We supply crop-spraying contractors with machines, spares and field service. We need a folding, battery-powered spraying drone with a 30 L tank, and expect to sell 1,000 a year.

1. Payload is 30 kg of liquid and take-off mass at most 70 kg. Full thrust is at least 1.7 times take-off weight.
2. It flies on the packs our customers own: 14 cells, 51.8 V, 30 Ah, 11.4 kg, body 260 x 122 x 280 mm high. Tongues 9 mm proud on both ends guide the pack. Two 8 mm power pins, 28 mm apart, point down under an overhanging head, with data contacts between them and a notch behind for a lock. The plug takes 300 A, 600 A peak.
3. Loaded hover draws 9.7 kW and lasts 0.13 h.
4. It sprays 16 L/min over a swath of 4 to 8 m, doesn't drip when shut off, and reports the liquid left on board.
5. Folded, it fits 1.1 x 0.8 x 0.9 m high on a pickup bed. Open, its rotors sweep no more than 3 x 3 m.
6. One person opens and folds it without tools. It must tell the pilot if any folding part isn't locked.
7. It is filled in the field through an opening of at least 100 mm.
8. It lives with farm chemicals, rain and a daily hose-down, at 0 to 40 °C.
9. Contractors change propellers and spraying parts themselves with hexagon keys.
10. Unit cost should be about 5,000 dollars without the battery.

The maker should be an ordinary drone or light-machinery firm: its own machining, sheet-metal, electronics and assembly shops, with regular suppliers of composites, forgings, castings, plastics, rubber, profiles, tube, stampings and printed parts.

## Design

I start with the energy. The pack holds 51.8 V x 30 Ah = 1.55 kWh, and 9.7 kW for 0.13 h takes 1.26 kWh of it. Hover power for a given weight rises as the rotors shrink. Four 900 mm propellers would need about 9.7 x 1,092/900 = 11.8 kW, or 1.53 kWh, which is the whole pack. So I take four 1,092 mm propellers. Six rotors of about 890 mm would give the same disc area and might limp home on five, but they add two motors, controllers and folding arms. The 5,000 dollar aim decides for four, but then a lost rotor means a lost aircraft; the buyer still has to be asked about that. To keep it from falling on anyone, the flight controller starts the rotors only with a mapped field, and holds the aircraft inside it, at most 10 m high and 10 m/s fast. Within half a second of losing a rotor it stops the other three. If these push an empty aircraft of 43.6 kg sideways at full thrust until then, it has gone 8 m and does 22 m/s. Falling 10 m takes 1.4 s, so it carries about 39 m in all, and a few metres more if the push also lifts it. The manual therefore keeps people out of the field and 50 m past its edge. Whether the controller stops the rotors in time is to be tested.

At 70 kg each rotor carries 70 x 9.81/4 = 172 N. Full thrust is 340 N a rotor, and that is my structural load.

**Folding four long arms into a pickup bed**

The rotors stand about 1,570 mm apart across and 1,270 mm lengthwise, which leaves about 180 mm between front and rear blade tips. Each rotor is 678 mm from its hinge. Arms that fold straight down would reach the ground, because the hinges are only 483 and 583 mm up. So the arms swing alongside the body.

With all hinges level and upright, front and rear tubes would fold onto the same line. I slope the frame 11°, which puts the rear hinges 99 mm above the front ones, and lean the fold axes 7.5° rearward. The folded tubes then lie parallel, about 165 mm apart. On a level frame the lean alone would give 2 x 260 x tan 7.5° = 68 mm, and the folded blades lie about 98 mm above their tube. The price is a fixed order: front arms first, then the rear ones over them.

The tube is 40 mm carbon with a 2 mm wall. At the mouth of its socket the moment is 340 N x 571 mm = 194 N m, which gives 90 MPa on a section modulus of 2,160 mm³. The die-cast arm head turns on an 8 mm hardened pin in two bronze bushes, whose middles are 53 mm apart. If they took the whole 340 x 0.678 = 231 N m without help from the latch, each would see 4.3 kN, or 45 MPa over 8 x 12 mm.

A hand lever with a cam draws the head against a wall of its bracket and goes past dead centre; a sprung catch holds the lever. A sensor that only saw the arm's angle would pass an open arm that isn't latched. Mine sits in the tube and reads a magnet in the lever, so it reports the shut latch.

**A frame that costs little**

Carbon plates would save mass, but they need many inserts and spacers. For the cost aim I use two aluminium extrusions, sawn and drilled: side beams of 32 x 64 mm and two identical cross beams of 40 x 52 mm with screw ports in their corners. Four M6 screws clamp each hinge bracket through the side beam into a cross beam, and hollow dowels round them carry the force across the hollow side beam. Bent 25 mm tube skids in moulded sockets make the landing gear.

**Drives**

Hover takes 7.6 N m at 2,670 rpm. A direct-drive outrunner rated at 7.9 N m, 15 N m peak, has 4% in hand in hover at 70 kg and none at full thrust, 7.6 x 340/172 = 15.0 N m, so its heating at 40 °C has to be tested. A gearbox would allow a smaller motor but adds wear in dust and spray. Two sealed 6002 bearings carry each rotor. In hover the thrust alone is worth about 1.7 x 172 = 292 N on the loaded one, little for a bearing of 5.6 kN rating.

Laminated carbon blades would be lighter. At 4,000 a year of each hand, moulded glass-filled nylon serves the cost aim. I estimate the pull on a blade at 4.8 kN at full thrust. A bare 10 mm pin would press 34 MPa into the 14 mm eye; a 16 mm bronze bush brings that to 22 MPa.

**Liquid**

A boom of nozzles would need its own folding. I hang one spinning disc under each rear rotor instead, about 1.53 m apart and in the downwash, each fed by its own 8 L/min pump. The disc is 80 mm across. Flinging 0.133 kg/s at 15,000 rpm takes 0.133 x 1,571 x 0.04² = 0.33 N m. The motor gives 0.25 N m continuously and 0.4 peak, so full flow at full speed is a short-time rating; about 11,000 rpm is continuous. Whether the motor lasts a tankful, 30/16 = 1.9 min, has to be tested; if not, it must grow. A normally closed valve at each disc stops the drip.

The tank is rotationally moulded polyethylene, since a blow mould is hard to pay off at 1,000 a year. It stands free on three load cells, because a tight hold-down would be weighed with it. About 34 kg of tank and liquid at twice gravity puts 23 kg on each 50 kg cell. Ribs under the tank lead it onto the cells. The pumps and flowmeter hang on a plate under the tank and lift out with it.

**Current, cables and water**

Hover draws 9,700/51.8 = 187 A, and four motors at 142 A peak make 568 A. That stays inside the plug's 600 A only above 4 x 7,350/600 = 49 V, so the speed controllers must limit the current as the pack sags. Two copper bars on the rear board feed the motors; circuit-board copper alone is no place for that. Supply leads run inside tubes and beams and bend round a 30 mm drum on each hinge. Their single-pole plugs pass the 24 mm ducts. The hose and atomizer cable use the same path in the rear arms. The 10 mm hose then bends to about 20 mm at its middle, tighter than plain hose with a 1 mm wall takes without kinking. A reinforced piece or a wider drum has to be worked out, then tested.

The covers are open toward the frame, so water gets in. I pot both boards and give each lower cover two 8 mm drains. The wet payload has its own data bus, so a flooded plug there can't silence the rotors. Like plugs on a board must get different keys; their sockets aren't in the model yet. Only the motors' supply plugs are keyed by pole alone, since all four sockets sit on the same two bars. No key tells the motors apart, because their speed controllers share one bus and each answers to its own number. Swapped numbers could tip the aircraft over at take-off, so the workshop runs each motor alone and checks its place and sense of turning before the propellers go on, and again when a speed controller is changed.

**Building and servicing it**

The supply leads go into the beams before the frame is closed. Then come brackets, load cells, landing gear, equipment decks, arms, covers, tank, battery and propellers. A propeller comes off with four M4 screws, a spray disc with one M3. Either hand of propeller fits every motor, and a wrong one can tip the aircraft over, so each hand needs its own screw pattern. A whole atomizer hangs on four M3 screws, but its cable runs unbroken through the arm to the rear board. The battery slides down its rails onto a floating socket, and a thumb bolt frees it.

**Where it stands against the request**

- Payload: the loads are worked out for 30 kg; how long castings and damp nylon blades bear them has to be worked out and tested. The tank's fill volume is to be tested on the first moulding.
- Take-off mass: missed. I budgeted 39.4 kg with battery. Adding up the parts gives about 41.8 kg, and cables and hoses add about 1.8 kg, so 73.6 kg full. At least 3.6 kg, plus whatever the tank catches, catch sensors and atomizer plugs add, must come out of beams, castings, covers, decks and motor bases; how thin they can be has to be worked out, and carbon would cost more.
- Thrust: an estimated 1,360 N against 722 N, or 1.88 times the real weight where 1.7 is asked. To be measured, also on a low pack.
- Customers' battery: rails and socket suit the sizes given. Tongue width, notch and data contacts must still be measured on a customer's pack.
- Hover power: an estimated 9.7 kW at 70 kg, to be measured, but about 10.5 kW at 73.6 kg, so missed until the mass comes down. Motor torque is then 8.0 N m, just over the 7.9 N m rating.
- Endurance: 10.5 kW x 0.13 h = 1.37 kWh, 88% of the pack, before the little that spraying takes. To be tested in flight.
- Flow: the pumps are rated 2 x 8 = 16 L/min. Flow through the hoses, swath and drip are to be tested.
- Liquid left: met by the load cells, with a level gauge beside them; accuracy is to be tested.
- Folded size: met, about 0.98 x 0.70 x 0.79 m over blades and atomizers, within 1.1 x 0.8 x 0.9 m.
- Open size: met, about 2.68 x 2.36 m, within 3 x 3 m.
- Tool-free folding: met, by hand levers and spring clips. The lock warning has its sensor on every arm, which reads the lever and not its catch; the warning itself is to be tested. An unhooked catch goes unreported, which misses the request, so each arm needs a second sensor that answers only to a hooked catch. The hook moves only about 3 mm, and where a sensor can tell that has to be worked out.
- Filler: met, 124 mm for the 100 mm asked.
- Chemicals, washing and temperature: to be tested. The motor bearings have only their own lip seals, so a splash guard has to be worked out.
- Service with hexagon keys: met for propellers and spray discs. Missed for a whole atomizer, whose cable has to be drawn through the arm. It needs a sealed plug at the atomizer's bracket, whose place beside hose and stem, clear of the folding arms, has to be worked out.
- Cost: not costed; that needs suppliers' prices. Four rotors, extruded beams and moulded blades serve it.

One more weak spot remains. Only its weight holds the tank down. So that it can't fall out, a hand-released catch on each side beam must hook over it with play, which leaves the weighing free. The catch's shape, and a place clear of the folded blades, have to be worked out.

**Open points**

The model below doesn't have these changes yet.

- Holding up release: tank catches, lock sensing, mass, atomizer plug, propeller screw patterns, plug keys, hinge hose, bearing splash guard, current limit.

design.py (build123d, millimetres) builds the pieces and their assembly, and ends with product, the parts list, where each made piece names the folder of its shop programs. Its other words: bodies: what moves as one, the first standing still; joins: how the copies of a body hold; joints: a tree, each at 0 in the pose drawn; stops: copies that meet at the end of a range; followers: pushed along until they touch; springs: their two ends; cables: drawn only; order: each copy with the way it comes from, and how far; show: about six seconds of the product at work; limbs: a latch, tab or flap that bends as part of its piece; carries: the load of its use; yearly: how many are made in a year; spec: the ratings, loads, sizes and flows of such a product; drives: what moves each axis; tools: tool points with their payload; balances: it walks, flies, swims or balances. Part 1 of 5:

FILE: design.py
"""Folding 30 L spraying quadcopter. The nose points to -y; right is +x."""

from functools import cache
from math import asin, atan2, copysign, cos, degrees, radians, sin, tan

from build123d import *


UP, DOWN = (0, 0, 1), (0, 0, -1)
RIGHT, LEFT = (1, 0, 0), (-1, 0, 0)
AFT, FORE = (0, 1, 0), (0, -1, 0)
SIDES = (1, -1)
ON_BASE = (Align.CENTER, Align.CENTER, Align.MIN)
UNDER_TOP = (Align.CENTER, Align.CENTER, Align.MAX)

# Standard fasteners, by thread size; screws into metal have a locking patch
PITCH = {3: 0.5, 4: 0.7, 5: 0.8, 6: 1.0, 12: 1.0, 14: 1.5}
CLEARANCE = {3: 3.4, 4: 4.5, 5: 5.5, 6: 6.6}
CAP_HEAD = {3: (5.5, 2.5), 4: (7, 3), 5: (8.5, 4), 6: (10, 5)}  # ISO 4762: head, key
BUTTON_HEAD = {3: (5.7, 1.65, 2), 4: (7.6, 2.2, 2.5), 5: (9.5, 2.75, 3), 6: (10.5, 3.3, 4)}  # ISO 7380: head, height, key
SUNK_HEAD = {3: (6.72, 1.86, 2)}  # ISO 10642: head, height, key
LOCKNUT = {4: (7, 3.2, 5), 6: (10, 5.2, 7)}  # ISO 10511: flats, hexagon's height, height
DRILL_POINT = 118
DRAFT, LEAD_IN = 1, 0.8

# Axes. The frame climbs toward the tail and the arms' planes fall toward it, so the arms fold in a Z.
FRAME_Z, FRAME_SLOPE = 533, 11
HINGE_X, HINGE_Y = 228, 260
ARM_TILT, ARM_SWEEP = 7.5, 33.5
ARM_LENGTH, TUBE_OFFSET = 678, 12
MOTOR_ROLL = 7.5
FOLD = 90 + ARM_SWEEP
CORNERS = [(1, -1), (-1, -1), (-1, 1), (1, 1)]  # front right, front left, rear left, rear right
FRAME = Pos(0, 0, FRAME_Z) * Rot(FRAME_SLOPE, 0, 0)
HINGE_SKEW = Rot(-FRAME_SLOPE - ARM_TILT, 0, 0)
CROSS_FRONT, CROSS_REAR = (FRAME * Pos(0, end * HINGE_Y, 0) * HINGE_SKEW for end in (-1, 1))

# Frame: two extrusions
BEAM_X, BEAM_W, BEAM_H, BEAM_LENGTH, BEAM_WALL, BEAM_FLANGE = 162, 32, 64, 600, 4, 5
CROSS_W, CROSS_H, CROSS_WALL, CROSS_CORNER = 40, 52, 2.8, (9, 14)
CROSS_LENGTH = 2 * BEAM_X - BEAM_W
PORTS = [(y, z) for y in (-13.5, 13.5) for z in (-19.5, 19.5)]
DOWEL_D, DOWEL_PLAY, DOWEL_REACH = 10, 0.04, 3  # hollow dowels round the frame screws
DOWEL_LENGTH = BEAM_W - BEAM_WALL + DOWEL_REACH - 0.1
DUCT_D, DUCT_HOLE, CABLE_EXIT_X, HOSE_ENTRY_Y, HOSE_ENTRY_D, CELL_LEAD_Y = 24, 26, 105, 120, 18, -45
GROMMET_D, GROMMET_LIP = 16, 1.5  # a lead's plug passes the bare hole, and a split grommet closes it

# Equipment decks under the cross beams: origin on the top face at the bend, y toward the cover's tip
DECK_T, DECK_BEND_R, DECK_REACH, DECK_SCREWS = 4, 5, 32, (-80, 80, -28, 28)
RIB_X, RIB_T, RIB_DEPTH, RIB_SPAN = 68, 10, (20, 13), (-46, 126)  # two ribs lift the nose's first mode far over the rotors' speed
RIB_BOLTS, RIB_SCREWS = (-5.5, 5.5), (19, 53, 114)  # across the beam; along the deck
NOSE_DECK = CROSS_FRONT * Pos(0, -DECK_REACH, -CROSS_H / 2) * Rot(ARM_TILT, 0, 0) * Rot(0, 0, 180)
TAIL_DECK = CROSS_REAR * Pos(0, DECK_REACH, -CROSS_H / 2) * Rot(ARM_TILT, 0, 0)

# Load cells under the tank
CELL_Y, CELL_SCREW, CELL_EAR, CELL_BALL, CELL_BALL_R, CELL_PAD, PAD_R = 25, 36, 6, 10, 8, 4, 12
CELLS = [CROSS_FRONT * Pos(0, 0, CROSS_H / 2), *(FRAME * Pos(side * BEAM_X, CELL_Y, BEAM_H / 2) * Rot(0, 0, 90) for side in SIDES)]

# Covers: plans are the right halves at the seam; a roof row is y and the (x, z) of its creases
COVER_WALL, COVER_DRAFT, COVER_HALF = 2.5, 1.5, 189
WELL_D = 13
SHORT_POST, LONG_POST, KEEL_POST = 65, 95, 25
NOSE_SEAM, NOSE_FLOOR = 416, NOSE_DECK.position.Z - DECK_T - SHORT_POST - COVER_WALL
NOSE_PLAN = [(77, -480), (171, -420), (COVER_HALF, -362), (COVER_HALF, -183), (80, -270)]
NOSE_ROOF = [
    (-490, [(47, 511), (56, 510.5), (73, 512), (150, 486), (205, 450)]),
    (-430, [(47, 546), (58, 543), (79, 551), (159, 516), (205, 479)]),
    (-370, [(47, 572), (60, 567), (88, 579), (165, 540), (205, 504)]),
    (-310, [(47, 589), (61, 585), (97, 598), (169, 556), (205, 520)]),
    (-250, [(47, 598), (62, 596), (103, 607), (170, 565), (205, 530)]),
    (-180, [(47, 601), (63, 600), (106, 611), (171, 570), (205, 535)]),
]
NOSE_WELLS = [(128, y, NOSE_DECK.position.Z + post + COVER_WALL) for y, post in ((-385, SHORT_POST), (-310, LONG_POST))]  # x, y, floor
NOSE_CLEAR = [(-329, 400), (-326, 531), (-215, 531), (-150, 544), (-140, 400)]  # y, z: room for the frame
CHIN_TOP = 458
CHIN = Plane((0, -479, CHIN_TOP), x_dir=RIGHT, z_dir=(0, -42, -20))
WINDOW_W, WINDOW_TOP, WINDOW_R = 110, 471, 14
NOSE_TRAY_REAR = [(COVER_HALF, -330), (146, -330), (122, -279)]
NOSE_KEEL = ([(96, -452), (142, -420), (142, -338), (117, -286)], [(70, -440), (96, -416), (96, -342), (84, -298)])  # at rim and floor
NOSE_TRAY_POSTS, RADAR_LEAD = [(42, -408), (54, -315)], (-22, -378)
POD_Y, POD_D, POD_SEAT, POD_HEIGHT = -407, 70, 584, 75
POD_SCREWS = [polar(28, angle) for angle in (90, 210, 330)]
TAIL_SEAM, TAIL_FLOOR = 546.5, TAIL_DECK.position.Z - DECK_T - KEEL_POST - COVER_WALL
TAIL_PLAN = [(56, 296), (56, 235), (132, 235), (143, 222), (143, 168), (COVER_HALF, 168), (COVER_HALF, 380), (182, 399), (67, 450)]
TAIL_CREASES = [(36, 0), (42, -4), (58, -4), (64, 0), (112, -3), (120, -9), (172, -12), (205, -32)]
TAIL_ROOF = [(y, [(x, top + drop) for x, drop in TAIL_CREASES]) for y, top in ((160, 648), (240, 655), (310, 657), (400, 640), (460, 612))]
TAIL_WELLS = [(x, y, TAIL_DECK.position.Z + SHORT_POST + COVER_WALL) for x, y in ((86, 396), (146, 338))]
TAIL_CLEAR = [(140, 596), (220, 612), (222, 629), (326, 629), (329, 530), (130, 530)]
TAIL_TRAY_FRONT = [(COVER_HALF, 330), (146, 330), (122, 292)]
TAIL_KEEL = ([(60, 440), (142, 402), (142, 338), (117, 299)], [(45, 424), (104, 396), (104, 342), (90, 310)])
TAIL_TRAY_POSTS = [(30, 402), (70, 322)]
DRAIN_D, NOSE_DRAIN, TAIL_DRAIN = 8, (80, -370), (88, 365)  # rain and wash water leave each tray's floor on both sides

# Tank: each facet is a point and its outward normal, on the right half
TANK_WALL, TANK_EDGE = 3, 7
TANK_FRONT, TANK_REAR, TANK_BOTTOM = -263, 102, 361
TANK_BROW, TANK_LEDGE = ((cell * Pos(0, 0, CELL_BALL)).position.Z + CELL_BALL_R + CELL_PAD for cell in CELLS[:2])
NECK_Y = -70
TANK_TOP_FACETS = [
    ((182, 0, 570), (1, 0, 0.02)),
    ((0, TANK_FRONT, 0), FORE),
    ((0, TANK_REAR, 0), AFT),
    ((80, TANK_FRONT, 608), (0.62, -0.78, 0)),
    ((80, TANK_FRONT, 608), (0.51, -0.82, 0.25)),
    ((0, TANK_FRONT, 645), (0, -0.64, 0.77)),
    ((62, 0, 725), (0.17, 0, 0.98)),
    ((170, 0, 706), (0.7, 0, 0.7)),
    ((170, TANK_REAR, 0), (0.7, 0.7, 0)),
]
TANK_VALLEY = [(32, 708), (90, 741)]  # x, z
TANK_BELLY_FACETS = [
    ((142, 0, 0), RIGHT),
    ((0, -228, 0), FORE),
    ((0, TANK_REAR, 0), AFT),
    ((112, -228, 0), (0.7, -0.7, 0)),
    ((0, 0, TANK_BOTTOM), DOWN),
    ((76, 0, TANK_BOTTOM), (0.37, 0, -0.93)),
    ((0, -135, TANK_BOTTOM), (0, -0.3, -0.95)),
    ((0, -18, TANK_BOTTOM), (0, 0.54, -0.84)),
]
# y, z: the underside of the wide part; its last step meets the side weighing pads if the tank slides aft
TANK_SHELF = [(-280, TANK_BROW), (-190, TANK_BROW), (-75, 562), (-0.5, TANK_LEDGE - 13), (4, TANK_LEDGE)]
SEAT_R, SEAT_RISE, SEAT_PLAY, SEAT_WALL = 15, 5, 0.5, 2.7  # round ribs under the shelves lead the tank onto its pads and keep it off the frame
TANK_GROOVES, GROOVE_Z, GROOVE_R, GROOVE_DEPTH = (-56, 56), (445, 700), 42, 12  # they keep the rear wall off the battery
FILLER_TILT = 10
FILLER = Pos(113, NECK_Y, 761) * Rot(0, FILLER_TILT, 0)  # the top of the cap
FILLER_D, FILLER_PITCH, FILLER_BORE, FILLER_LENGTH, FILLER_TURNS = 140, 4, 124, 32, 2
CAP_D, CAP_H, CAP_SKIRT, CAP_WALL, CAP_RIBS, THREAD_DRAFT = 164, 28, 34, 3, 12, 0.55
GASKET_FREE, GASKET_T, VENT_D = 3, 2.5, 8
FILLER_PILOT = (134.5, CAP_SKIRT - CAP_WALL - GASKET_T - FILLER_TURNS * FILLER_PITCH)  # the neck's plain end centres the cap
FILLER_LIP = FILLER * Pos(0, 0, -CAP_WALL - GASKET_T)
NECK_SPIGOT, NECK_PLAY, NECK_SHOULDER, STRAINER_SEAT = 3, 0.25, 3, (44, 3)
OUTLET_D, OUTLET_PITCH, OUTLET_BORE, OUTLET_Z, OUTLET_CAP_H, OUTLET_BOSS = 56, 3, 40, 345, 20, 6
CAP_GASKET, OUTLET_GASKET = (FILLER_BORE, FILLER_D + 0.2), (OUTLET_BORE - 2, OUTLET_D - 1)  # inside, outside
TANK_INSERTS = [(side * 58, y, TANK_BOTTOM) for side in SIDES for y in (-118, -34)]
INSERT_D, GAUGE_D, GAUGE_BUSH, GAUGE_FLANGE, GAUGE_Y = 11, 12, 20, 2.5, -120  # bosses spin-welded into the floor

# Landing gear
LEG_D, LEG_WALL, LEG_BEND_R, SPLAY = 25, 1.5, 60, 10
MOUNT_X, MOUNT_Y, MOUNT_LENGTH, MOUNT_D, MOUNT_FLANGE = 151, 265, 82, 34, 4.5
MOUNT_SCREWS = [(x, y) for x in (3, 19) for y in (-27, 27)]
MOUNT_BORE, MOUNT_BOLT_Z, STUB_TOP, STUB_LENGTH = 25.25, -62, -2.3, 140
SKID_TOE, SKID_HEEL, SKID_RAMP, SKID_RISE, FOOT_Y = -475, 446, 258, 95, 312
FOOT_D, FOOT_LENGTH, FOOT_SLIT = 35, 44, 21
BAR_D, BAR_WALL = 20, 1.5
BARS = {"front": (351, 167), "rear": (322, 249)}  # length, height above the floor
TEE_WALL, TEE_REACH, TEE_GAP, TEE_WEB, TEE_BOSS, TEE_BOLT_X, TEE_BOLT_SEAT = 3, 82, 0.3, 4, 12.5, 62, 12

# Parking clips, in the section of the folded tube
TUBE_D, TUBE_WALL = 40, 2
CLIP_AT, CLIP_W, CLIP_WALL, CLIP_CATCH, CLIP_FOOT = 190, 34, 4, 4.5, 5
CLIP_ROOT = (-21, 0, 5)  # of the jaw, which the arm, as a lever, springs over its tube
CLIP_BACK = BEAM_X + BEAM_W / 2 - HINGE_X - TUBE_OFFSET
CLIP_SCREWS = (-52, -78)

# Battery bay
BATTERY_W, BATTERY_T, BATTERY_H, BATTERY_Y, BATTERY_Z = 260, 122, 280, 167, 400
RAIL_Z, RAIL_H, RAIL_SLOT, RAIL_T, RAIL_RIB, RAIL_SCREWS, BATTERY_TONGUE = 455, 140, 30, 3.5, 15, (95, 127), 9
RAIL_GUIDE_Y, RAIL_PLAY = 9, 0.5
BOLT_W, BOLT_Y, BOLT_Z, BOLT_TRAVEL = 20, (10, 26), (9, 17), 7  # the socket's sprung bolt, from the middle of the socket's top
TOWER_W, TOWER_Y, TOWER_Z, THUMB_W, THUMB_Y = 32, (15, 35), (-12, 30), 8, (19, 24)

# Arm hinge. The bracket's x points outward, the head's x along the arm, and z along the pin.
PIN_D, PIN_PLAY, PIN_LENGTH, PIN_CHAMFER = 8, 0.04, 78, 0.4
PIN_HEAD, PIN_THREAD, PIN_RELIEF = (13, 4), 11, 1.5  # hexagon's flats and height; the thread lies outside the fork
HEAD_H, LUG_T, LUG_SPAN, LUG_MILLED = 62, 9, 61.2, 9.5
HINGE_BUSH, BUSH_FLANGE, PRESS_FIT = (12, 12), (16, 2), 0.05  # diameter and length of each
DRUM_D, DRUM_LENGTH, DRUM_WALL = 30, 43.6, 2  # the cables bend round it as the arm folds
FORK_GAP = LUG_SPAN + 2 * BUSH_FLANGE[1] + 0.2
BRACKET_BACK = BEAM_X + BEAM_W / 2 - HINGE_X
BRACKET_BASE, BRACKET_HALF, CHEEK_R, CHEEK_MILLED = 9, 28, 15, -14
BRACKET_WALL, BRACKET_WALL_REACH, BACK_GROOVE = (20, 27), 33, (3, 2)  # both walls tie the cheeks together
HEEL_X, HEAD_HALF = -4, 25
SOCKET_FLOOR, SOCKET_END, SOCKET_D, SOCKET_BORE = 50, 107, 48, 40.1
TUBE_BOLT_X, TUBE_BOLT_SEAT, TUBE_END = 78, 26, 48

# Latch: the stud runs from the bracket's long pin to the short pin in the handle's cam
LATCH_AT, STUD_LENGTH, STUD_HEX, STUD_THREAD, STUD_RELIEF = (13, 52), 75, 6, 6, 1.5
STUD_SET = 1  # turning the stud sets the latch this much either way; the screw in its other end locks it
LONG_PIN, SHORT_PIN, PIN_FLAT, LATCH_SLOT, EAR_R = 23, 17, 3, 8, 8.5
LATCH_LINK = STUD_LENGTH - STUD_THREAD + STUD_SET + 2 * PIN_FLAT
LINK_STOP = (66, LATCH_AT[1] - 3.7)  # a rib under the stud keeps the cam from rolling down its hook
CAM_R, CAM_THROW, HANDLE_TIP, HANDLE_TIP_R = 11, 2.5, (96, 17), 2.5  # the tip is turned up for a finger
HANDLE_SHUT, HANDLE_FOOT, HANDLE_UNDER = -10.5, 70, -5  # past dead centre, its foot on the tube
MAGNET_X, MAGNET_D, MAGNET_H = 56, 4, 2  # in the handle, so that the sensor tells a shut latch
SENSOR_X, SENSOR_D, SENSOR_HEAD = 143, 5, (9, 3)  # in the tube's wall
HANDLE_OPEN, HANDLE_FREE, LINK_FREE = 119, 95, 20  # the end of the handle's travel, and where the hook is free
# Safety catch in the handle's slot: a sprung pawl that hooks under a lug of the arm head
SLOT_END, CATCH_X, CATCH_PIN, CATCH_T, CATCH_PRESS, CATCH_FLOOR = 23, 17, (3, 16), 6, 14, 0.5
CATCH_LUG = [(99, 43.2), (100.9, 41.4), (100.9, 35), (106.8, 35), (106.8, 41.8), (101.2, 44.5)]
CATCH_FOOT = [(100.9, 40.6), (100.9, 34), (106.8, 34), (106.8, 39.8)]
CATCH_PAWL = [(12.8, -8.25), (10.6, -6.85), (12.5, -3.9), (SLOT_END - 0.22, -4.2), (21, 0), (21.2, 5.75), (38, 5.75), (38, 9), (17.5, 9), (13.4, 2), (10, -3.1), (7.2, -7.7), (8.4, -9.8)]
SPRING_X, SPRING_D, SPRING_WIRE, SPRING_FREE, SPRING_POCKET, CATCH_POCKET = 27.5, 4, 0.5, 12.5, 3, 1.2
SPRING_FITTED = SPRING_POCKET - CATCH_FLOOR + CATCH_PAWL[5][1] + CATCH_POCKET

# Motor set: origin on the tube's axis under the rotor, x outward along the arm
BASE_TOP, BASE_FLANGE, BASE_W, BASE_R, BASE_BOTTOM = 34, 5, 78, 24, -42
BASE_EAR_W, BASE_EAR_LENGTH, BASE_SLIT, BASE_PLAN_R, BASE_POCKET = 22, 76, 4, 54, 22
BASE_BORE, KEY_HOLE = TUBE_D + 0.1, 4.1  # a screw through the base into the tube sets the motor's roll and keeps it
CLAMP_SCREWS, CLAMP_Z, BASE_SLOT_X, BASE_SLOT_W, BASE_RIB = (-24, 0, 24), -33, 14, 8, (2, 6, 9)
MOTOR_SCREWS = [(x, y) for x in (-23, 23) for y in (-31, 31)]
SPRAY_SCREWS = [(x, y) for x in (-32, 32) for y in (-6.5, 6.5)]
LENS_SCREWS = [(-17, 22), (17, 22)]
LENS_D, LENS_DEPTH, LENS_WALL, LENS_NOTCH = 44, 22, 2.2, 18
LAMP_Y, LAMP_BOARD, LAMP_PEG_X, LAMP_PEG = 8, (22, 7, 1.2), 9, (3, 2.5)
# The motor's inside, in heights above the motor base
BEARING_BORE, BEARING_D, BEARING_W, BEARING_INNER, BEARING_OUTER = 15, 32, 9, 20.4, 21
SLEEVE_LENGTH, CARRIER_H, CARRIER_FLOOR, CARRIER_LIP, CARRIER_RIM = 18, 38, 4, 28, (56, 8)
SLEEVE_D, SPACER_BORE, INNER_SPACER, SHAFT_END = BEARING_D - 0.1, 22, (BEARING_BORE + 0.1, 20), 0.5
SHAFT_SEAT, SHAFT_PRESS, BEARING_SEAT = BEARING_BORE + 0.005, BEARING_BORE + 0.06, BEARING_D - 0.02  # k5, tight in the bell, N7
BEARING_STACK = 2 * BEARING_W + SLEEVE_LENGTH
STATOR_BORE, STATOR_D, STATOR_STACK, STATOR_Z, STATOR_SLOTS = 78, 111, 15, 20, 36
MOTOR_D, RING_Z, RING_H, RING_BORE, MAGNETS = 119, 12, 29, 116, 42
BELL_TOP, BELL_T, BELL_BOSS, BELL_VANES, BELL_SPIGOT = 49, 3, 51, 12, 3
SHAFT_HEAD, TURN_STOCK = (20, 3), 0.6
STATOR_SEAT, RING_SEAT = STATOR_BORE - 0.06, RING_BORE - 0.06  # with room for the adhesive
# Propeller
PROP_D, PIVOT_R, ROOT_R, ROOT_T, WASHER_T = 1092, 43, 21, 14, 1.6
BLADE_PIN_D, BLADE_PIN_HEAD, BLADE_BUSH_D, BLADE_WASHER_D = 10, (15, 1.6), 16, 30
ROTOR_TURN = 4.5
HUB_T, HUB_R, HUB_END_R, HUB_SCREW_R, HUB_BORE = 4, 21, 19, 16, SHAFT_HEAD[0] + 0.2
HUB_GAP = ROOT_T + 2 * WASHER_T
HUB_SCREWS = [polar(HUB_SCREW_R, angle) for angle in (45, 135, 225, 315)]
BLADE_LENGTH = PROP_D / 2 - PIVOT_R
# The blades droop less than carbon-filled ones, so that glass-filled nylon bears their pull
BLADE_ROWS = [  # distance from the pivot, leading edge, trailing edge, pitch angle, thickness, drop of the pitch axis
    (4, 19.5, -19.5, 0, 13, 0),
    (24, 20, -21, 1, 12, 0),
    (48, 21.5, -31, 10, 8.6, -0.5),
    (80, 26, -45, 17, 6, -0.5),
    (125, 31, -54, 19, 5.2, 1),
    (170, 30, -51, 17, 4.8, 2.3),
    (215, 27, -45, 14.5, 4.4, 3.1),
    (260, 24, -39, 12.5, 4, 3.5),
    (305, 21.5, -33.5, 11, 3.6, 3.5),
    (350, 18.5, -29, 10, 3.2, 3.5),
    (400, 16, -25, 9, 2.8, 3.5),
    (440, 14, -22, 8, 2.5, 3.5),
    (475, 12, -20.3, 7.5, 2.2, 3.5),
    (BLADE_LENGTH, 10, -19, 7, 2, 3.5),
]
# Round-bottomed grooves core the root. They run along its pull: round the eye on both faces, and under the shank
CORE_R, EYE_GROOVE_R, EYE_GROOVE_END, EYE_WEB = 1.25, 14.4, 8, 2.2
SHANK_GROOVES = [  # y, and (x, top) along each
    (13.2, [(7, -7.5), (8, -2), (12, 2.9), (22, 1.9), (48, 4.7), (64, 5.4), (78, 2)]),
    (6.6, [(8.6, -7.5), (9.6, 4), (15, 3.9), (22, 2.6), (48, 3.4), (72, 3.3), (86, -0.5)]),
    (0, [(11.4, -7.5), (12.8, 4), (17, 3.8), (22, 2.6), (48, 2.4), (68, 1.8), (84, -2.5)]),
    (-6.6, [(8.6, -7.5), (9.6, 4), (15, 3.9), (22, 2.4), (48, 0.8), (64, 0), (80, -5)]),
    (-13.4, [(7, -7.5), (8, -2), (12, 2.6), (22, 1.2), (36, 0.5), (50, -1.6), (62, -6)]),
]
# Speed controller on its saddle
ESC_X, ESC_LENGTH, ESC_W, ESC_NOSE = -129, 100, 54, (16, 32)
ESC_FLOOR, ESC_SEAM, ESC_TOP, ESC_WALL, ESC_FINS, ESC_FIN_H = 21, 36, 57, 2.5, 9, 6
ESC_SADDLES = (ESC_X - 26, ESC_X + 26)
ESC_SCREWS = [(x, y) for x in ESC_SADDLES for y in (-31, 31)]
ESC_LEAD_X, ESC_LEAD_HOLE, ESC_BOARD_Z = ESC_X, (42, 21, 7), ESC_TOP - ESC_WALL - 5.6  # the tube's hole suits either roll
ESC_COLLAR, ESC_COLLAR_PLAN = 4.5, (41.5, 14.5, 6.75)
ESC_SUPPLY_X, ESC_PHASE_X, ESC_PHASE_Y, PHASE_NOTCH = (ESC_X + 13.5, ESC_X + 2.5), ESC_X + 40, (-7.5, 0, 7.5), (24, 8.5)
POWER_PLUG = (10, 16)  # single-pole, on both ends of the supply leads, so that they pass every duct
STRAP_W, STRAP_T, STRAP_EAR = 18, 3, -3

# Atomizer: the housing's rim is its origin, this far under the tube's axis
SPRAY_DROP, STEM_D, STEM_WALL, STEM_PLAY, STEM_INLET, STEM_INLET_D = 248, 28, 1.5, 0.25, 50, 14
HANGER_PLATE, HANGER_T, HANGER_RIM, HANGER_DEPTH, HANGER_BOLT = (78, 38), 3, 8, 40, 28
HOUSING_D, HOUSING_WALL, HOUSING_H, HOUSING_FLOOR, HOUSING_TOP, HOUSING_BOLT = 47, 2.5, 50, 60, 82, 72
STEM_LENGTH = SPRAY_DROP + BASE_BOTTOM - HANGER_T - HOUSING_FLOOR
COLLAR_H, COLLAR_SPIGOT, COLLAR_BORE, COLLAR_INLET_Z, COLLAR_SCREW_Z, COLLAR_SCREW_ANGLES = 18, 7, 7, -7, 3.7, (50, 230)
SPRAY_MOTOR, SPRAY_MOTOR_SCREW, SPRAY_SHAFT, SPRAY_FLATS = (36, 38), 12.5, 6, 4.5
DISC_D, DISC_Z, DISC_T, DISC_VANES, DISC_VANE_H, DISC_TEETH = 80, -28, 2, 12, 3, 36
ELBOW_R, ELBOW_TOP, VALVE_COIL = 33, 44, (18, 30)
HOSE_D, HOSE_BORE, ELBOW_SIZE, ELBOW_REACH, FEED_D, FEED_R = 10, 8, 12, 7, 7, 8.8  # for 8 L/min at under 1 bar

# Pumps on their plate under the tank
PLATE_T, PLATE_BEND_R, INSERT_FLANGE = 3, 3, 3
PUMP_PLATE_Z = TANK_BOTTOM - INSERT_FLANGE - PLATE_T
PUMP_PLATE_PLAN = [(74, -136), (74, -30), (124, 18), (124, 172)]
PUMP_PLATE_LIP, PUMP_PLATE_HOLE, PLATE_CORNER = 18, 72, 8
PUMP_AT, PUMP_MOTOR, PUMP_HEAD, PUMP_SCREW, PUMP_PORT_Z = (86, 61), (52, 34), (62, 27), 25, -16
METER_Y, METER_SIZE, METER_SCREW, METER_PORT = 142, (66, 46, 26), 20, 11
JUNCTION_Y, JUNCTION_SIZE, JUNCTION_SCREW, PLATE_GROMMET_Y, TANK_CABLE_D = 104, (44, 26, 20), 16, 52, 6

# Nose equipment
SHEET_T, SHEET_R = 2, 2
CAMERA_PIVOT, CAMERA_SIZE, CAMERA_BACK, CAMERA_LUG = (0, -444, 442), (93, 42, 22), 9, 24
CAMERA_EYES, CAMERA_PANEL = [(-32, -6), (0, 6), (32, -6)], (52, 20, 8)
CAMERA_CHEEK = [(30, 0), (30, -9), (-10, -23), (-18, -22), (-21, -16), (-18, -9), (0, -7), (0, 0)]
CAMERA_WEB_Y, CAMERA_SCREWS, CAMERA_BOLT_HOLE = -430, (8, 22), 4.2
RADAR_BACK, RADAR_T, RADAR_Z = -459, 22, 314
RADAR_FACE = [(41, 0), (50, 22), (50, 97)]
RADAR_SCREWS = [(side * 32, z) for side in SIDES for z in (30, 58)]
RADAR_FOOT, RADAR_LEG, RADAR_BRACKET_W = -398, 56, 100
# Modules and boards, in their decks' coordinates
NOSE_DECK_PLAN = [(96, -48), (96, 6), (138, 10), (138, 102), (64, 140)]
TAIL_DECK_PLAN = [(96, -48), (96, 14), (156, 44), (156, 66), (98, 126)]
MODULES = {"Flight controller": ((0, 88), (72, 42, 22)), "RTK module": ((79, 84), (64, 42, 20)), "Receiver": ((-76, 84), (52, 38, 15))}
WHIP_AT, CABLE_CLIP_Y, CABLE_CLIP_T = (106, 110), 10, 1.8
BATTERY_VOLTS = 51.8
BOARD_T, BOARD_CORNER, BOARD_Z = 1.6, 3, 8.5
POT_WALL, POT_FLOOR, POT_FILL, POT_EAR = 2, 2.5, 15, 3  # each board is potted in a tray, whose floor clears the screws in the deck
SIGNAL_BOARD, SIGNAL_BOARD_Y = (150, 44), 36
POWER_BOARD, POWER_BOARD_Y = (204, 88), 60
BUSBAR, BUSBAR_Y, MOTOR_SOCKETS, MOTOR_SOCKET = (146, 14, 3), (-15, 7), (-58, -26, 26, 58), (22, 38, 18)
TERMINAL, TERMINAL_SCREW, TERMINAL_X, TERMINAL_TOP = (28, 14, 12), 8, 6, 26
TERMINALS = [(side * TERMINAL_X, y) for side, y in zip(SIDES, BUSBAR_Y)]  # plus, minus
BUSBAR_X = (-TERMINAL_SCREW, TERMINAL_SCREW, *MOTOR_SOCKETS)
BUSBAR_SCREWS = [(x, y) for x in BUSBAR_X for y in BUSBAR_Y]
BUSBAR_HOLE, DISC_WASHER = 12.5, (5.3, 11, 1.2)  # head and washer pass through the board and bear on the copper
POWER_SOCKETS = {
    "atomizer right": (90, 14), "motor right": (74, 36), "sensor right": (58, 36), "tank": (91, -13), "payload": (86, -29), "battery": (18, -36),
    "atomizer left": (-90, 14), "motor left": (-74, 36), "sensor left": (-58, 36), "trunk": (-91, -13),
}
SIGNAL_SOCKETS = {
    "motor right": (-54, -14), "sensor right": (-66, 0), "cell right": (-36, -13), "cell front": (-20, -13), "receiver": (-54, 13), "camera": (-23, 15),
    "motor left": (54, -14), "sensor left": (66, 0), "cell left": (36, -13), "trunk": (16, -13), "rtk": (52, 14), "radar": (28, 14),
    "payload": (-3, -14), "controller": (-7, 13), "controller supply": (10, 13), "controller arms": (-38, 13),
}
SOCKET_H = 14
SOCKET_TOP, CONTACT_X, CONTACT, DATA_TONGUE = 642, 14, (8, 17), (6, 16, 12)


# ---------------------------------------------------------------- shared features


def facing(at, way):
    """A place at a point, its z axis along way."""
    return Plane(at, z_dir=way).location


def turned(place, way):
    """The direction in which a place's own direction points."""
    return (place * Pos(way)).position - place.position


def polar(radius, angle):
    return radius * cos(radians(angle)), radius * sin(radians(angle))


def both_sides(points):
    """A closed outline from its half on the side of positive first coordinates."""
    return [*points, *((-a, b) for a, b in reversed(points))]


def outline(points, plane=Plane.XY, radius=0, grow=0):
    """A polygon on a plane, grown all round and with round corners."""
    corners = [Vector(point) for point in points]
    if sum(a.cross(b).Z for a, b in zip(corners, corners[1:] + corners[:1])) < 0:
        corners.reverse()
    normals = [(b - a).normalized().cross(Vector(UP)) for a, b in zip(corners, corners[1:] + corners[:1])]
    grown = [at + (m + n) * (grow / (1 + m.dot(n))) for at, m, n in zip(corners, normals[-1:] + normals, normals)]
    with BuildSketch(plane) as sketch:
        Polygon(*grown, align=None)
        if radius:
            fillet(sketch.vertices(), radius)
    return sketch.sketch


def pad(at, length, width, radius=0, plane=Plane.XY):
    """A rectangle about a point of a plane, with round corners."""
    with BuildSketch(plane.offset(at[2])) as sketch, Locations(at[:2]):
        RectangleRounded(length, width, radius) if radius else Rectangle(length, width)
    return sketch.sketch


def block(xs, ys, zs, mode=Mode.ADD):
    with Locations((sum(xs) / 2, sum(ys) / 2, sum(zs) / 2)):
        return Box(abs(xs[1] - xs[0]), abs(ys[1] - ys[0]), abs(zs[1] - zs[0]), mode=mode)


def pegs(points, way, d, length, draft=0, mode=Mode.ADD):
    """Round bosses or bores from these points along way; draft narrows them."""
    with Locations(*(facing(at, way) for at in points)):
        if draft:
            return Cone(d / 2, d / 2 - length * tan(radians(draft)), length, align=ON_BASE, mode=mode)
        return Cylinder(d / 2, length, align=ON_BASE, mode=mode)


def spun(profile, mode=Mode.ADD):
    """A profile of (radius, z) points, revolved about z."""
    return revolve(outline(profile, Plane.XZ), Axis.Z, mode=mode)


def folded(points, plane, thickness, radius):
    """The section of a bent sheet, from the corners of its middle line and its inside bend radius."""
    with BuildSketch(plane) as sketch:
        with BuildLine():
            FilletPolyline(*points, radius=radius + thickness / 2)
        trace(line_width=thickness)
    return sketch.sketch


def hole(at, way, d, depth, **more):
    """A drilled hole, as the drill jig takes it."""
    return {"at": tuple(at), "along": tuple(way), "d": d, "depth": depth, **more}


def tapped(at, way, size, thread):
    return hole(at, way, size - PITCH[size], thread + 3 * PITCH[size], tap=size, tap_depth=thread, pitch=PITCH[size])


def reamed(at, way, d, depth):
    return hole(at, way, d - 0.2, depth, ream=d)


def drill(holes):
    """Takes the holes out of the piece that is being built."""
    tools = []
    for h in holes:
        r, depth = h.get("ream", h["d"]) / 2, h["depth"]
        mouth = [(r, -0.5)]
        if "tap" in h:
            mouth = [(h["tap"] / 2, -0.5), (h["tap"] / 2, h["tap_depth"]), (r, h["tap_depth"])]
        if "countersink" in h:
            mouth = [(h["countersink"] / 2 + 0.5, -0.5), (r, h["countersink"] / 2 - r)]
        tip = depth + r / tan(radians(DRILL_POINT / 2))
        tool = Solid.revolve(outline([(0, -0.5), *mouth, (r, depth), (0, tip)], Plane.XZ).face(), 360, Axis.Z)
        tools.append(facing(h["at"], h["along"]) * tool)
    add(tools, mode=Mode.SUBTRACT)


def sockets(threads):
    """Takes a bought unit's tapped holes, each (mouth, way, size, length), out of it."""
    for at, way, size, length in threads:
        pegs([at], way, size, length + 1, mode=Mode.SUBTRACT)


# ---------------------------------------------------------------- standard parts


def hex_socket(top, key, depth):
    with BuildSketch(Plane.XY.offset(top)) as sketch:
        RegularPolygon(key / 2, 6, major_radius=False)
    extrude(sketch.sketch, -depth, mode=Mode.SUBTRACT)


@cache
def make_cap_screw(size, length):
    head, key = CAP_HEAD[size]
    r, edge = size / 2, size / 10
    with BuildPart() as screw:
        spun([(0, -length), (r - edge, -length), (r, edge - length), (r, 0), (head / 2, 0), (head / 2, size - edge), (head / 2 - edge, size), (0, size)])
        hex_socket(size, key, 0.55 * size)
    return screw.part


@cache
def make_button_screw(size, length):
    head, height, key = BUTTON_HEAD[size]
    r, edge = size / 2, size / 10
    with BuildPart() as screw:
        with BuildSketch(Plane.XZ):
            with BuildLine():
                Polyline((0.4 * size, height), (0, height), (0, -length), (r - edge, -length), (r, edge - length), (r, 0), (head / 2, 0), (head / 2, 0.15 * height))
                RadiusArc((0.4 * size, height), (head / 2, 0.15 * height), head / 2)
            make_face()
        revolve(axis=Axis.Z)
        hex_socket(height, key, 0.6 * height)
    return screw.part


@cache
def make_sunk_screw(size, length):
    head, height, key = SUNK_HEAD[size]
    with BuildPart() as screw:
        spun([(0, -length), (size / 2, -length), (size / 2, -height), (head / 2, 0), (0, 0)])
        hex_socket(0, key, 0.7 * height)
    return screw.part


@cache
def make_tapping_screw():
    """Pan head, 2.2 x 9.5."""
    with BuildPart() as screw:
        spun([(0, -9.5), (0.2, -9.5), (1.1, -7.7), (1.1, 0), (2.1, 0), (2.1, 1.1), (1.4, 1.8), (0, 1.8)])
        with PolarLocations(0, 2, angular_range=180), Locations((0, 0, 1.8)):
            Box(2.2, 0.6, 1.1, align=UNDER_TOP, mode=Mode.SUBTRACT)
    return screw.part


@cache
def make_locknut(size):
    flats, hexagon, height = LOCKNUT[size]
    with BuildPart() as nut:
        with BuildSketch():
            RegularPolygon(flats / 2, 6, major_radius=False)
        extrude(amount=hexagon)
        pegs([(0, 0, hexagon)], UP, 0.94 * flats, height - hexagon, draft=15)
        Hole(size / 2)
    return nut.part


@cache
def make_ring(bore, outside, height):
    """A washer, gasket or bearing ring, standing on z = 0."""
    with BuildPart() as ring:
        Cylinder(outside / 2, height, align=ON_BASE)
        Hole(bore / 2)
    return ring.part


# ---------------------------------------------------------------- covers


def mirrored(points):
    return [(side * x, *rest) for x, *rest in points for side in SIDES]


def hood_body(plan, roof, seam, wells, inset):
    """The solid under a hood's skin, or one inset from it. It reaches below the seam."""
    below = 10
    with BuildPart() as body:
        foot = outline(both_sides(plan), Plane.XY.offset(seam - below), grow=below * tan(radians(COVER_DRAFT)) - inset)
        extrude(foot, 230 if seam == NOSE_SEAM else 130, taper=COVER_DRAFT)
        sections = []
        for y, creases in roof:
            half = [(x, z - 0.1 * inset) for x, z in creases] + [(creases[-1][0], seam - 3 * below)]
            sections.append(outline(both_sides(half), Plane.XZ.offset(-y), grow=-inset).face())
        loft(sections, mode=Mode.INTERSECT)
        pegs([(x, y, z - inset) for x, y, z in mirrored(wells)], UP, WELL_D + 2 * inset, 60, draft=-COVER_DRAFT, mode=Mode.SUBTRACT)
    return body.part


@cache
def nose_body(inset):
    with BuildPart() as body:
        add(hood_body(NOSE_PLAN, NOSE_ROOF, NOSE_SEAM, NOSE_WELLS, inset))
        pegs([(0, POD_Y, POD_SEAT - inset)], DOWN, POD_D + 2 - 2 * inset, 62, draft=-2)
    return body.part


@cache
def tail_body(inset):
    return hood_body(TAIL_PLAN, TAIL_ROOF, TAIL_SEAM, TAIL_WELLS, inset)


@cache
def camera_window():
    with BuildPart() as window:
        half = [(WINDOW_W / 2, WINDOW_TOP), (WINDOW_W / 2 + 3, NOSE_SEAM - 2 * WINDOW_R)]
        extrude(outline(both_sides(half), Plane.XZ.offset(520), WINDOW_R), 70, dir=AFT)
    return window.part


def before_chin(inset, top):
    """The room ahead of the chin's slope, up to a height."""
    with BuildPart() as room:
        block((-COVER_HALF - 30, COVER_HALF + 30), (-520, -430), (NOSE_SEAM - 10, top))
        split(bisect_by=CHIN.offset(-inset))
    return room.part


@cache
def nose_cutouts():
    """What the nose hood leaves open, all of it toward its rim."""
    with BuildPart() as cutouts:
        extrude(outline(NOSE_CLEAR, Plane.YZ), COVER_HALF + 30, both=True)
        add(camera_window())
        add(before_chin(COVER_WALL, CHIN_TOP + 10))
    return cutouts.part


@cache
def tail_cutouts():
    with BuildPart() as cutouts:
        extrude(outline(TAIL_CLEAR, Plane.YZ), COVER_HALF + 30, both=True)
    return cutouts.part


@cache
def nose_moulding():
    with BuildPart() as hood:
        add(nose_body(0))
        add(nose_body(COVER_WALL), mode=Mode.SUBTRACT)
        split(bisect_by=Plane.XY.offset(NOSE_SEAM))
        add(nose_cutouts(), mode=Mode.SUBTRACT)
        pegs(mirrored(NOSE_WELLS), DOWN, CLEARANCE[4], 5, mode=Mode.SUBTRACT)
        pegs([(x, POD_Y + y, POD_SEAT) for x, y in POD_SCREWS], DOWN, 2.6, 4, mode=Mode.SUBTRACT)
    return hood.part


def antenna_lead_hole():
    """It is drilled where the sprue stood"""
    return hole((0, POD_Y, POD_SEAT + 30), DOWN, 12, 34)


@cache
def make_nose_hood():
    with BuildPart() as hood:
        add(nose_moulding())
        drill([antenna_lead_hole()])
    return hood.part


@cache
def make_tail_hood():
    with BuildPart() as hood:
        add(tail_body(0))
        add(tail_body(COVER_WALL), mode=Mode.SUBTRACT)
        split(bisect_by=Plane.XY.offset(TAIL_SEAM))
        add(tail_cutouts(), mode=Mode.SUBTRACT)
        pegs(mirrored(TAIL_WELLS), DOWN, CLEARANCE[4], 5, mode=Mode.SUBTRACT)
    return hood.part


def keel_body(keel, seam, floor, inset):
    """The boat-shaped belly of a tray. Inset, it rises through the rim."""
    rim, bottom = keel
    with BuildPart() as body:
        lower = outline(both_sides(bottom), Plane.XY.offset(floor + inset), 8, grow=-0.5 * inset).face()
        upper = outline(both_sides(rim), Plane.XY.offset(seam - COVER_WALL + inset), 8, grow=-0.5 * inset).face()
        loft([lower, upper], ruled=True)
    return body.part


def tray(rim, keel, seam, floor, posts, drain):
    """The features that both lower covers share."""
    extrude(outline(both_sides(rim), Plane.XY.offset(seam)), COVER_WALL, dir=DOWN)
    add(keel_body(keel, seam, floor, 0))
    add(keel_body(keel, seam, floor, COVER_WALL), mode=Mode.SUBTRACT)
    pegs([(x, y, floor) for x, y in mirrored(posts)], UP, CLEARANCE[4], 4, mode=Mode.SUBTRACT)
    pegs(mirrored([(*drain, floor)]), UP, DRAIN_D, COVER_WALL, mode=Mode.SUBTRACT)


@cache
def make_nose_tray():
    with BuildPart() as chin:
        extrude(outline(both_sides(NOSE_PLAN), Plane.XY.offset(NOSE_SEAM)), CHIN_TOP - NOSE_SEAM, taper=COVER_DRAFT)
        split(bisect_by=CHIN.offset(-COVER_WALL))
        add(camera_window(), mode=Mode.SUBTRACT)
    with BuildPart() as cover:
        tray(NOSE_PLAN[:3] + NOSE_TRAY_REAR, NOSE_KEEL, NOSE_SEAM, NOSE_FLOOR, NOSE_TRAY_POSTS, NOSE_DRAIN)
        pegs([(*RADAR_LEAD, NOSE_FLOOR)], UP, GROMMET_D, COVER_WALL, mode=Mode.SUBTRACT)
        add(chin)
        split(bisect_by=CHIN, keep=Keep.BOTTOM)
    return cover.part


@cache
def make_tail_tray():
    with BuildPart() as cover:
        tray(TAIL_PLAN[:-4:-1] + TAIL_TRAY_FRONT, TAIL_KEEL, TAIL_SEAM, TAIL_FLOOR, TAIL_TRAY_POSTS, TAIL_DRAIN)
    return cover.part


@cache
def pod_body(inset):
    with BuildPart() as body:
        pegs([(0, 0, 0)], UP, POD_D - 2 * inset, POD_HEIGHT - inset, draft=DRAFT)
        fillet(body.edges().sort_by(Axis.Z)[-1], 3.5 - inset)
    return body.part


@cache
def make_antenna_pod():
    with BuildPart() as pod:
        add(pod_body(0))
        add(pod_body(COVER_WALL), mode=Mode.SUBTRACT)
        pegs([(0, 0, 0)], UP, POD_D + 1.5, 8, draft=DRAFT)
        pegs([(0, 0, 0)], UP, POD_D - 2 * COVER_WALL, 8, draft=DRAFT, mode=Mode.SUBTRACT)
        with BuildPart():
            for n in range(len(POD_SCREWS)):
                extrude(Rot(0, 0, 90 + 120 * n) * pad((29.5, 0, 0), 8, 4.6, 1.5), POD_HEIGHT, taper=-0.55)
            add(pod_body(1), mode=Mode.INTERSECT)
        pegs([(x, y, 0) for x, y in POD_SCREWS], UP, 1.75, 9, mode=Mode.SUBTRACT)
    return pod.part


# ---------------------------------------------------------------- tank


def faceted(facets, inset):
    """A symmetric solid, cut down to its facets."""
    with BuildPart() as body:
        block((-250, 250), (-300, 150), (300, 760))
        for (x, y, z), (a, b, c) in facets:
            for side in SIDES if a else (1,):
                split(bisect_by=Plane((side * x, y, z), z_dir=(side * a, b, c)).offset(-inset), keep=Keep.BOTTOM)
    return body.part


def top_rim(body):
    return body.edges().filter_by(GeomType.CIRCLE).sort_by(lambda rim: rim.arc_center.Z)[-1]


def tank_groove(inset):
    r, y = GROOVE_R + inset, TANK_REAR - GROOVE_DEPTH + GROOVE_R
    with BuildPart() as groove:
        with Locations(Pos(0, y, sum(GROOVE_Z) / 2) * Rot(0, 0, 90)):
            Cylinder(r, GROOVE_Z[1] - GROOVE_Z[0] + 2 * inset)
        fillet(groove.edges().filter_by(GeomType.CIRCLE), r - 2)
    return groove.part


def tank_seats(inset):
    """A rib inside each side pad, one on each side of the front pad, and one behind it."""
    brow, ledge = ((cell * Pos(0, 0, CELL_BALL)).position for cell in CELLS[:2])
    reach, low, high = PAD_R + SEAT_PLAY + (SEAT_R**2 - SEAT_RISE**2) ** 0.5, TANK_BROW + SEAT_RISE, TANK_LEDGE + SEAT_RISE
    ribs = [((side * (ledge.X - reach), ledge.Y, high), AFT, 50) for side in SIDES]
    ribs += [((side * reach, brow.Y + 19, low), AFT, 60) for side in SIDES] + [((0, brow.Y + reach, low), RIGHT, 2 * reach + 10)]
    seats = []
    for at, way, length in ribs:
        with BuildPart(mode=Mode.PRIVATE) as rib:
            Cylinder(SEAT_R - inset, length - 2 * inset)
            fillet(rib.edges().filter_by(GeomType.CIRCLE), 10 - inset)
        seats.append(facing(at, way) * rib.part)
    return seats


@cache
def tank_body(inset):
    """The tank's closed outside, or the room in it."""
    with BuildPart() as body:
        add(faceted(TANK_TOP_FACETS, inset))
        extrude(outline(both_sides(TANK_VALLEY), Plane.XZ, grow=inset), 300, both=True, mode=Mode.SUBTRACT)
        under = [*TANK_SHELF, (150, TANK_LEDGE), (150, 290), (TANK_SHELF[0][0], 290)]
        extrude(outline(under, Plane.YZ, grow=inset), 260, both=True, mode=Mode.SUBTRACT)
        add(faceted([*TANK_BELLY_FACETS, ((0, 0, TANK_LEDGE + 20), UP)], inset))
        convex = [edge for edge in body.edges() if not edge.is_interior]
        fillet(convex, TANK_EDGE - inset)
        with BuildPart() as collar:
            pegs([(FILLER_LIP * Pos(0, 0, -FILLER_LENGTH - inset)).position], turned(FILLER, DOWN), FILLER_D + 2 * (NECK_SHOULDER - inset), 38)
            if not inset:
                fillet(top_rim(collar), NECK_SHOULDER)
        if inset:  # the melt rounds the creases
            fillet(body.edges().filter_by(GeomType.CIRCLE, reverse=True), inset)
            fillet(top_rim(body), 2)
        add([Pos(x, 0, 0) * tank_groove(inset) for x in TANK_GROOVES], mode=Mode.SUBTRACT)
        add(tank_seats(min(inset, SEAT_WALL)))
    return body.part


def neck_hole(bore):
    return bore + 2 * NECK_SPIGOT + NECK_PLAY


def tank_holes():
    inserts = [hole(at, UP, INSERT_D, 6) for at in TANK_INSERTS]
    return [*inserts, *(hole((0, y, TANK_BOTTOM), UP, d, 6) for y, d in ((GAUGE_Y, GAUGE_BUSH), (NECK_Y, neck_hole(OUTLET_BORE))))]

@cache
def make_tank():
    with BuildPart() as tank:
        add(tank_body(0))
        add(tank_body(TANK_WALL), mode=Mode.SUBTRACT)
        pegs([FILLER_LIP.position], turned(FILLER, DOWN), neck_hole(FILLER_BORE), FILLER_LENGTH + TANK_WALL, mode=Mode.SUBTRACT)
        drill(tank_holes())
    return tank.part


def neck_lip(d, pilot=None):
    """(radius, z) from the lip to the thread's crest; pilot is the diameter and length of a plain end."""
    if not pilot:
        return [(d / 2 - 1, 0), (d / 2, -1)]
    r, start = pilot[0] / 2, -pilot[1]
    return [(r - 0.5, 0), (r, -0.5), (r, start), (d / 2 - 1, start), (d / 2, start - 1)]


def neck(d, bore, length, pilot=None):
    """Origin on its lip. The threaded neck is a turned ring that is spin-welded onto the tank"""
    r, spigot, end = bore / 2, bore / 2 + NECK_SPIGOT, -length - TANK_WALL
    with BuildPart() as ring:
        spun([(r, 0), *neck_lip(d, pilot), (d / 2, -length), (spigot, -length), (spigot, end), (r, end)])
    return ring.part


@cache
def make_filler_neck():
    return neck(FILLER_D, FILLER_BORE, FILLER_LENGTH, FILLER_PILOT)


@cache
def make_outlet_neck():
    with BuildPart() as outlet:
        add(neck(OUTLET_D, OUTLET_BORE, TANK_BOTTOM - OUTLET_Z))
        pegs([(0, 0, 0)], DOWN, *STRAINER_SEAT, mode=Mode.SUBTRACT)
    return outlet.part


def thread_core(d, pitch):
    """A cap is moulded with this plain bore, and its thread is turned"""
    return d - 1.1 * pitch


@cache
def filler_cap_moulding():
    """A skirt for the thread inside a ribbed grip ring; origin on its top."""
    with BuildPart() as cap:
        pegs([(0, 0, -CAP_H)], UP, CAP_D, CAP_H, draft=2)
        chamfer(cap.edges().sort_by(Axis.Z)[-1], 2.5)
        with PolarLocations(0, CAP_RIBS) as ribs:  # they rise through the rim's chamfer, and notch it
            for at in ribs.locations:
                extrude(at * pad((CAP_D / 2 - 2, 0, -CAP_H), 7.8, 14, 2), CAP_H - 0.5, taper=2)
        pegs([(0, 0, -CAP_H)], UP, CAP_D - 2 * CAP_WALL, CAP_H - CAP_WALL, draft=2, mode=Mode.SUBTRACT)
        pegs([(0, 0, -CAP_SKIRT)], UP, FILLER_D + 2 * CAP_WALL, CAP_SKIRT - CAP_WALL, draft=-0.7)
        pegs([(0, 0, -CAP_SKIRT)], UP, thread_core(FILLER_D, FILLER_PITCH), CAP_SKIRT - CAP_WALL, draft=THREAD_DRAFT, mode=Mode.SUBTRACT)
        Hole(VENT_D / 2)
    return cap.part


@cache
def make_filler_cap():
    with BuildPart() as cap:
        add(filler_cap_moulding())
        pegs([(0, 0, -CAP_WALL)], DOWN, FILLER_D, CAP_SKIRT, mode=Mode.SUBTRACT)
    return cap.part


# ---------------------------------------------------------------- frame


def hinge_place(side, end):
    """On the fold axis: x outward, y away from the middle of the frame."""
    return FRAME * Pos(side * HINGE_X, end * HINGE_Y, 0) * HINGE_SKEW * Plane((0, 0, 0), x_dir=(side, 0, 0), z_dir=(0, 0, side * end)).location


def clip_place(side, end):
    return hinge_place(side, end) * Pos(TUBE_OFFSET, -CLIP_AT, 0) * Rot(0 if side > 0 else 180, 0, 0)


def rail_place(side):
    return Pos(side * (BEAM_X - BEAM_W / 2), BATTERY_Y, RAIL_Z) * Rot(0, 0, 180 if side > 0 else 0)


def seat_place(side, y):
    """On the side beam's underside, x outward."""
    return FRAME * Pos(side * MOUNT_X, y, -BEAM_H / 2) * Rot(0, 0, 0 if side > 0 else 180)


def beam_section():
    with BuildSketch(Plane.XZ) as section:
        RectangleRounded(BEAM_W, BEAM_H, 1.5)
        RectangleRounded(BEAM_W - 2 * BEAM_WALL, BEAM_H - 2 * BEAM_FLANGE, 1.5, mode=Mode.SUBTRACT)
    return section.sketch


def cross_section():
    """The corners hold the screw ports."""
    upper = [(CROSS_W / 2 - CROSS_WALL, CROSS_CORNER[1]), CROSS_CORNER, (CROSS_CORNER[0], CROSS_H / 2 - BEAM_FLANGE)]
    hollow = outline(both_sides([(y, -z) for y, z in reversed(upper)] + upper), radius=1.5)
    with BuildSketch(Plane.YZ) as section:
        RectangleRounded(CROSS_W, CROSS_H, 1.5)
        add(hollow, mode=Mode.SUBTRACT)
        with Locations(*PORTS):
            Circle((6 - PITCH[6]) / 2, mode=Mode.SUBTRACT)
    return section.sketch


def side_beam_holes(side):
    own, outward = (FRAME * Pos(side * BEAM_X, 0, 0)).inverse(), Vector(side, 0, 0)

    def through_wall(place, size, wall):
        at = own * place
        return tapped(at.position, turned(at, UP), size, wall + 2)

    holes = [hole((0, HOSE_ENTRY_Y, -BEAM_H / 2), UP, HOSE_ENTRY_D, BEAM_FLANGE + 1), hole((0, CELL_LEAD_Y, BEAM_H / 2), DOWN, GROMMET_D, BEAM_FLANGE + 1)]
    for end in SIDES:
        corner = Pos(-BEAM_W / 2, end * HINGE_Y, 0) * HINGE_SKEW
        holes.append(hole(corner.position, RIGHT, DUCT_HOLE, BEAM_W + 1))
        for y, z in PORTS:
            port = (corner * Pos(0, y, z)).position + Vector(BEAM_W / 2, 0, 0)
            holes.append(hole(port - outward * (BEAM_W / 2), outward, CLEARANCE[6], BEAM_WALL + 1))
            holes.append(reamed(port + outward * (BEAM_W / 2), -outward, DOWEL_D, BEAM_W - BEAM_WALL))
        holes += [through_wall(seat_place(side, end * MOUNT_Y) * Pos(x, y, 0), 4, BEAM_FLANGE) for x, y in MOUNT_SCREWS]
        holes += [through_wall(clip_place(side, end) * facing((CLIP_BACK, 0, z), LEFT), 4, BEAM_WALL) for z in CLIP_SCREWS]
        holes.append(through_wall(CELLS[side] * facing((end * CELL_SCREW, 0, 0), DOWN), 4, BEAM_FLANGE))
    return holes + [through_wall(rail_place(side) * facing((0, 0, z), LEFT), 4, BEAM_WALL) for z in RAIL_SCREWS]


@cache
def make_side_beam(side):
    with BuildPart() as beam:
        extrude(beam_section(), BEAM_LENGTH / 2, both=True)
        drill(side_beam_holes(side))
    return beam.part


def rib_bolts():
    return mirrored([(RIB_X, y) for y in RIB_BOLTS])


def tongue_holes(end):
    """Where a deck is screwed to its cross beam, from the middle of the beam's underside."""
    return [(x, 0) for x in DECK_SCREWS] + (rib_bolts() if end < 0 else [])


def cross_beam_holes():
    holes = [tapped((x, y, -CROSS_H / 2), UP, 4, BEAM_FLANGE + 2) for x, y in tongue_holes(-1)]
    for side in SIDES:
        holes.append(tapped((side * CELL_SCREW, 0, CROSS_H / 2), DOWN, 4, BEAM_FLANGE + 2))
        holes.append(hole((side * CABLE_EXIT_X, CROSS_W / 2, 0), FORE, DUCT_HOLE, CROSS_WALL + 1))
        holes += [tapped((side * CROSS_LENGTH / 2, y, z), (-side, 0, 0), 6, 22) for y, z in PORTS]
    return holes


@cache
def make_cross_beam():
    with BuildPart() as beam:
        extrude(cross_section(), CROSS_LENGTH / 2, both=True)
        drill(cross_beam_holes())
    return beam.part


def dowel_profile():
    """(radius, z); both ends are pointed like the floors of their drilled seats."""
    r, bore = (DOWEL_D - DOWEL_PLAY) / 2, CLEARANCE[6] / 2
    point = (r - bore) / tan(radians(DRILL_POINT / 2))
    return [(bore, DOWEL_LENGTH + point), (r, DOWEL_LENGTH), (r, 0), (bore, -point)]


@cache
def make_frame_dowel():
    """It locates a hinge bracket and carries its screw's force across the hollow side beam"""
    with BuildPart() as dowel:
        spun(dowel_profile())
    return dowel.part


@cache
def make_duct_bush():
    """Bought nylon bush that covers a duct's edge; origin under its flange"""
    r, bore = DUCT_HOLE / 2, DUCT_D / 2
    with BuildPart() as bush:
        spun([(bore, -BEAM_WALL), (r - 0.2, -BEAM_WALL), (r + 0.04, -2), (r + 0.04, 0), (r + 0.8, 0), (r + 0.8, 1), (bore, 1)])
    return bush.part


def clip_holes():
    return [hole((CLIP_BACK + CLIP_FOOT, 0, z), LEFT, CLEARANCE[4], CLIP_FOOT + 1) for z in CLIP_SCREWS]


@cache
def clip_moulding():
    r, foot, half = TUBE_D / 2 + 0.2, CLIP_BACK + CLIP_FOOT, CLIP_W / 2
    neck = [(CLIP_BACK, -45), (-4, -22), (-21, 4), (-40, 4), (CLIP_BACK, -24)]
    throat = TUBE_D / 2 - CLIP_CATCH
    lips = [(0, r + CLIP_WALL - 0.3), (15, throat + CLIP_WALL + 0.5), (22, throat + CLIP_WALL + 3), (23, throat + 3), (17, 0), (17, -r - CLIP_WALL - 1), (0, 0.3 - r - CLIP_WALL)]
    mouth = [(0, throat), (14.5, throat), (27, throat + 7), (27, -r - 3.5), (9, -r - 0.02), (0, -r - 0.02)]
    with BuildPart() as clip:
        extrude(outline(neck, Plane.XZ), half, taper=DRAFT)
        extrude(outline(neck, Plane.XZ.offset(half), 1.5, grow=-CLIP_WALL), 1.4 - half, taper=DRAFT, mode=Mode.SUBTRACT)
        extrude(outline([(CLIP_BACK, -86), (foot, -86), (foot, -42), (CLIP_BACK, -42)], Plane.XZ), half, taper=DRAFT)
        extrude(outline(lips, Plane.XZ), half, taper=DRAFT)
        pegs([(0, 0, 0)], FORE, 2 * (r + CLIP_WALL), half, draft=DRAFT)
        pegs([(0, 0, 0)], FORE, 2 * r, half, draft=-DRAFT, mode=Mode.SUBTRACT)
        extrude(outline(mouth, Plane.XZ.offset(half), grow=0.22), -half, taper=DRAFT, mode=Mode.SUBTRACT)
        mirror(about=Plane.XZ)
    return clip.part


@cache
def make_parking_clip():
    with BuildPart() as clip:
        add(clip_moulding())
        drill(clip_holes())
    return clip.part


@cache
def make_battery_rail():
    """A channel with a floor; its back, x = 0, lies on the side beam."""
    slot = RAIL_SLOT / 2
    with BuildPart() as rail:
        extrude(outline(both_sides([(slot + 3.5, 0), (slot + 3.5, RAIL_H)]), Plane.YZ, 2), RAIL_RIB, taper=DRAFT)
        funnel = both_sides([(slot + 0.3, RAIL_T), (slot + 0.3, RAIL_H - 8), (slot + 2.3, RAIL_H + 2)])
        extrude(outline(funnel, Plane.YZ.offset(RAIL_RIB)), RAIL_T - RAIL_RIB, taper=DRAFT, mode=Mode.SUBTRACT)
        crest = BEAM_X - BEAM_W / 2 - BATTERY_W / 2 - BATTERY_TONGUE - RAIL_PLAY
        with BuildPart():  # two ribs lead the battery's tongue over the screws' heads, and onto its socket
            for side in SIDES:
                extrude(pad((side * RAIL_GUIDE_Y, RAIL_H / 2, RAIL_T), 3, RAIL_H - 2, plane=Plane.YZ), crest - RAIL_T, taper=2)
            split(bisect_by=Plane((RAIL_T, 0, RAIL_H - 1), z_dir=(4, 0, 1)), keep=Keep.BOTTOM)
        pegs([(0, 0, z) for z in RAIL_SCREWS], RIGHT, CLEARANCE[4], RAIL_T, mode=Mode.SUBTRACT)
    return rail.part


# ---------------------------------------------------------------- landing gear


def mount_place(side, end):
    return seat_place(side, end * MOUNT_Y) * Rot(0, -SPLAY, 0)
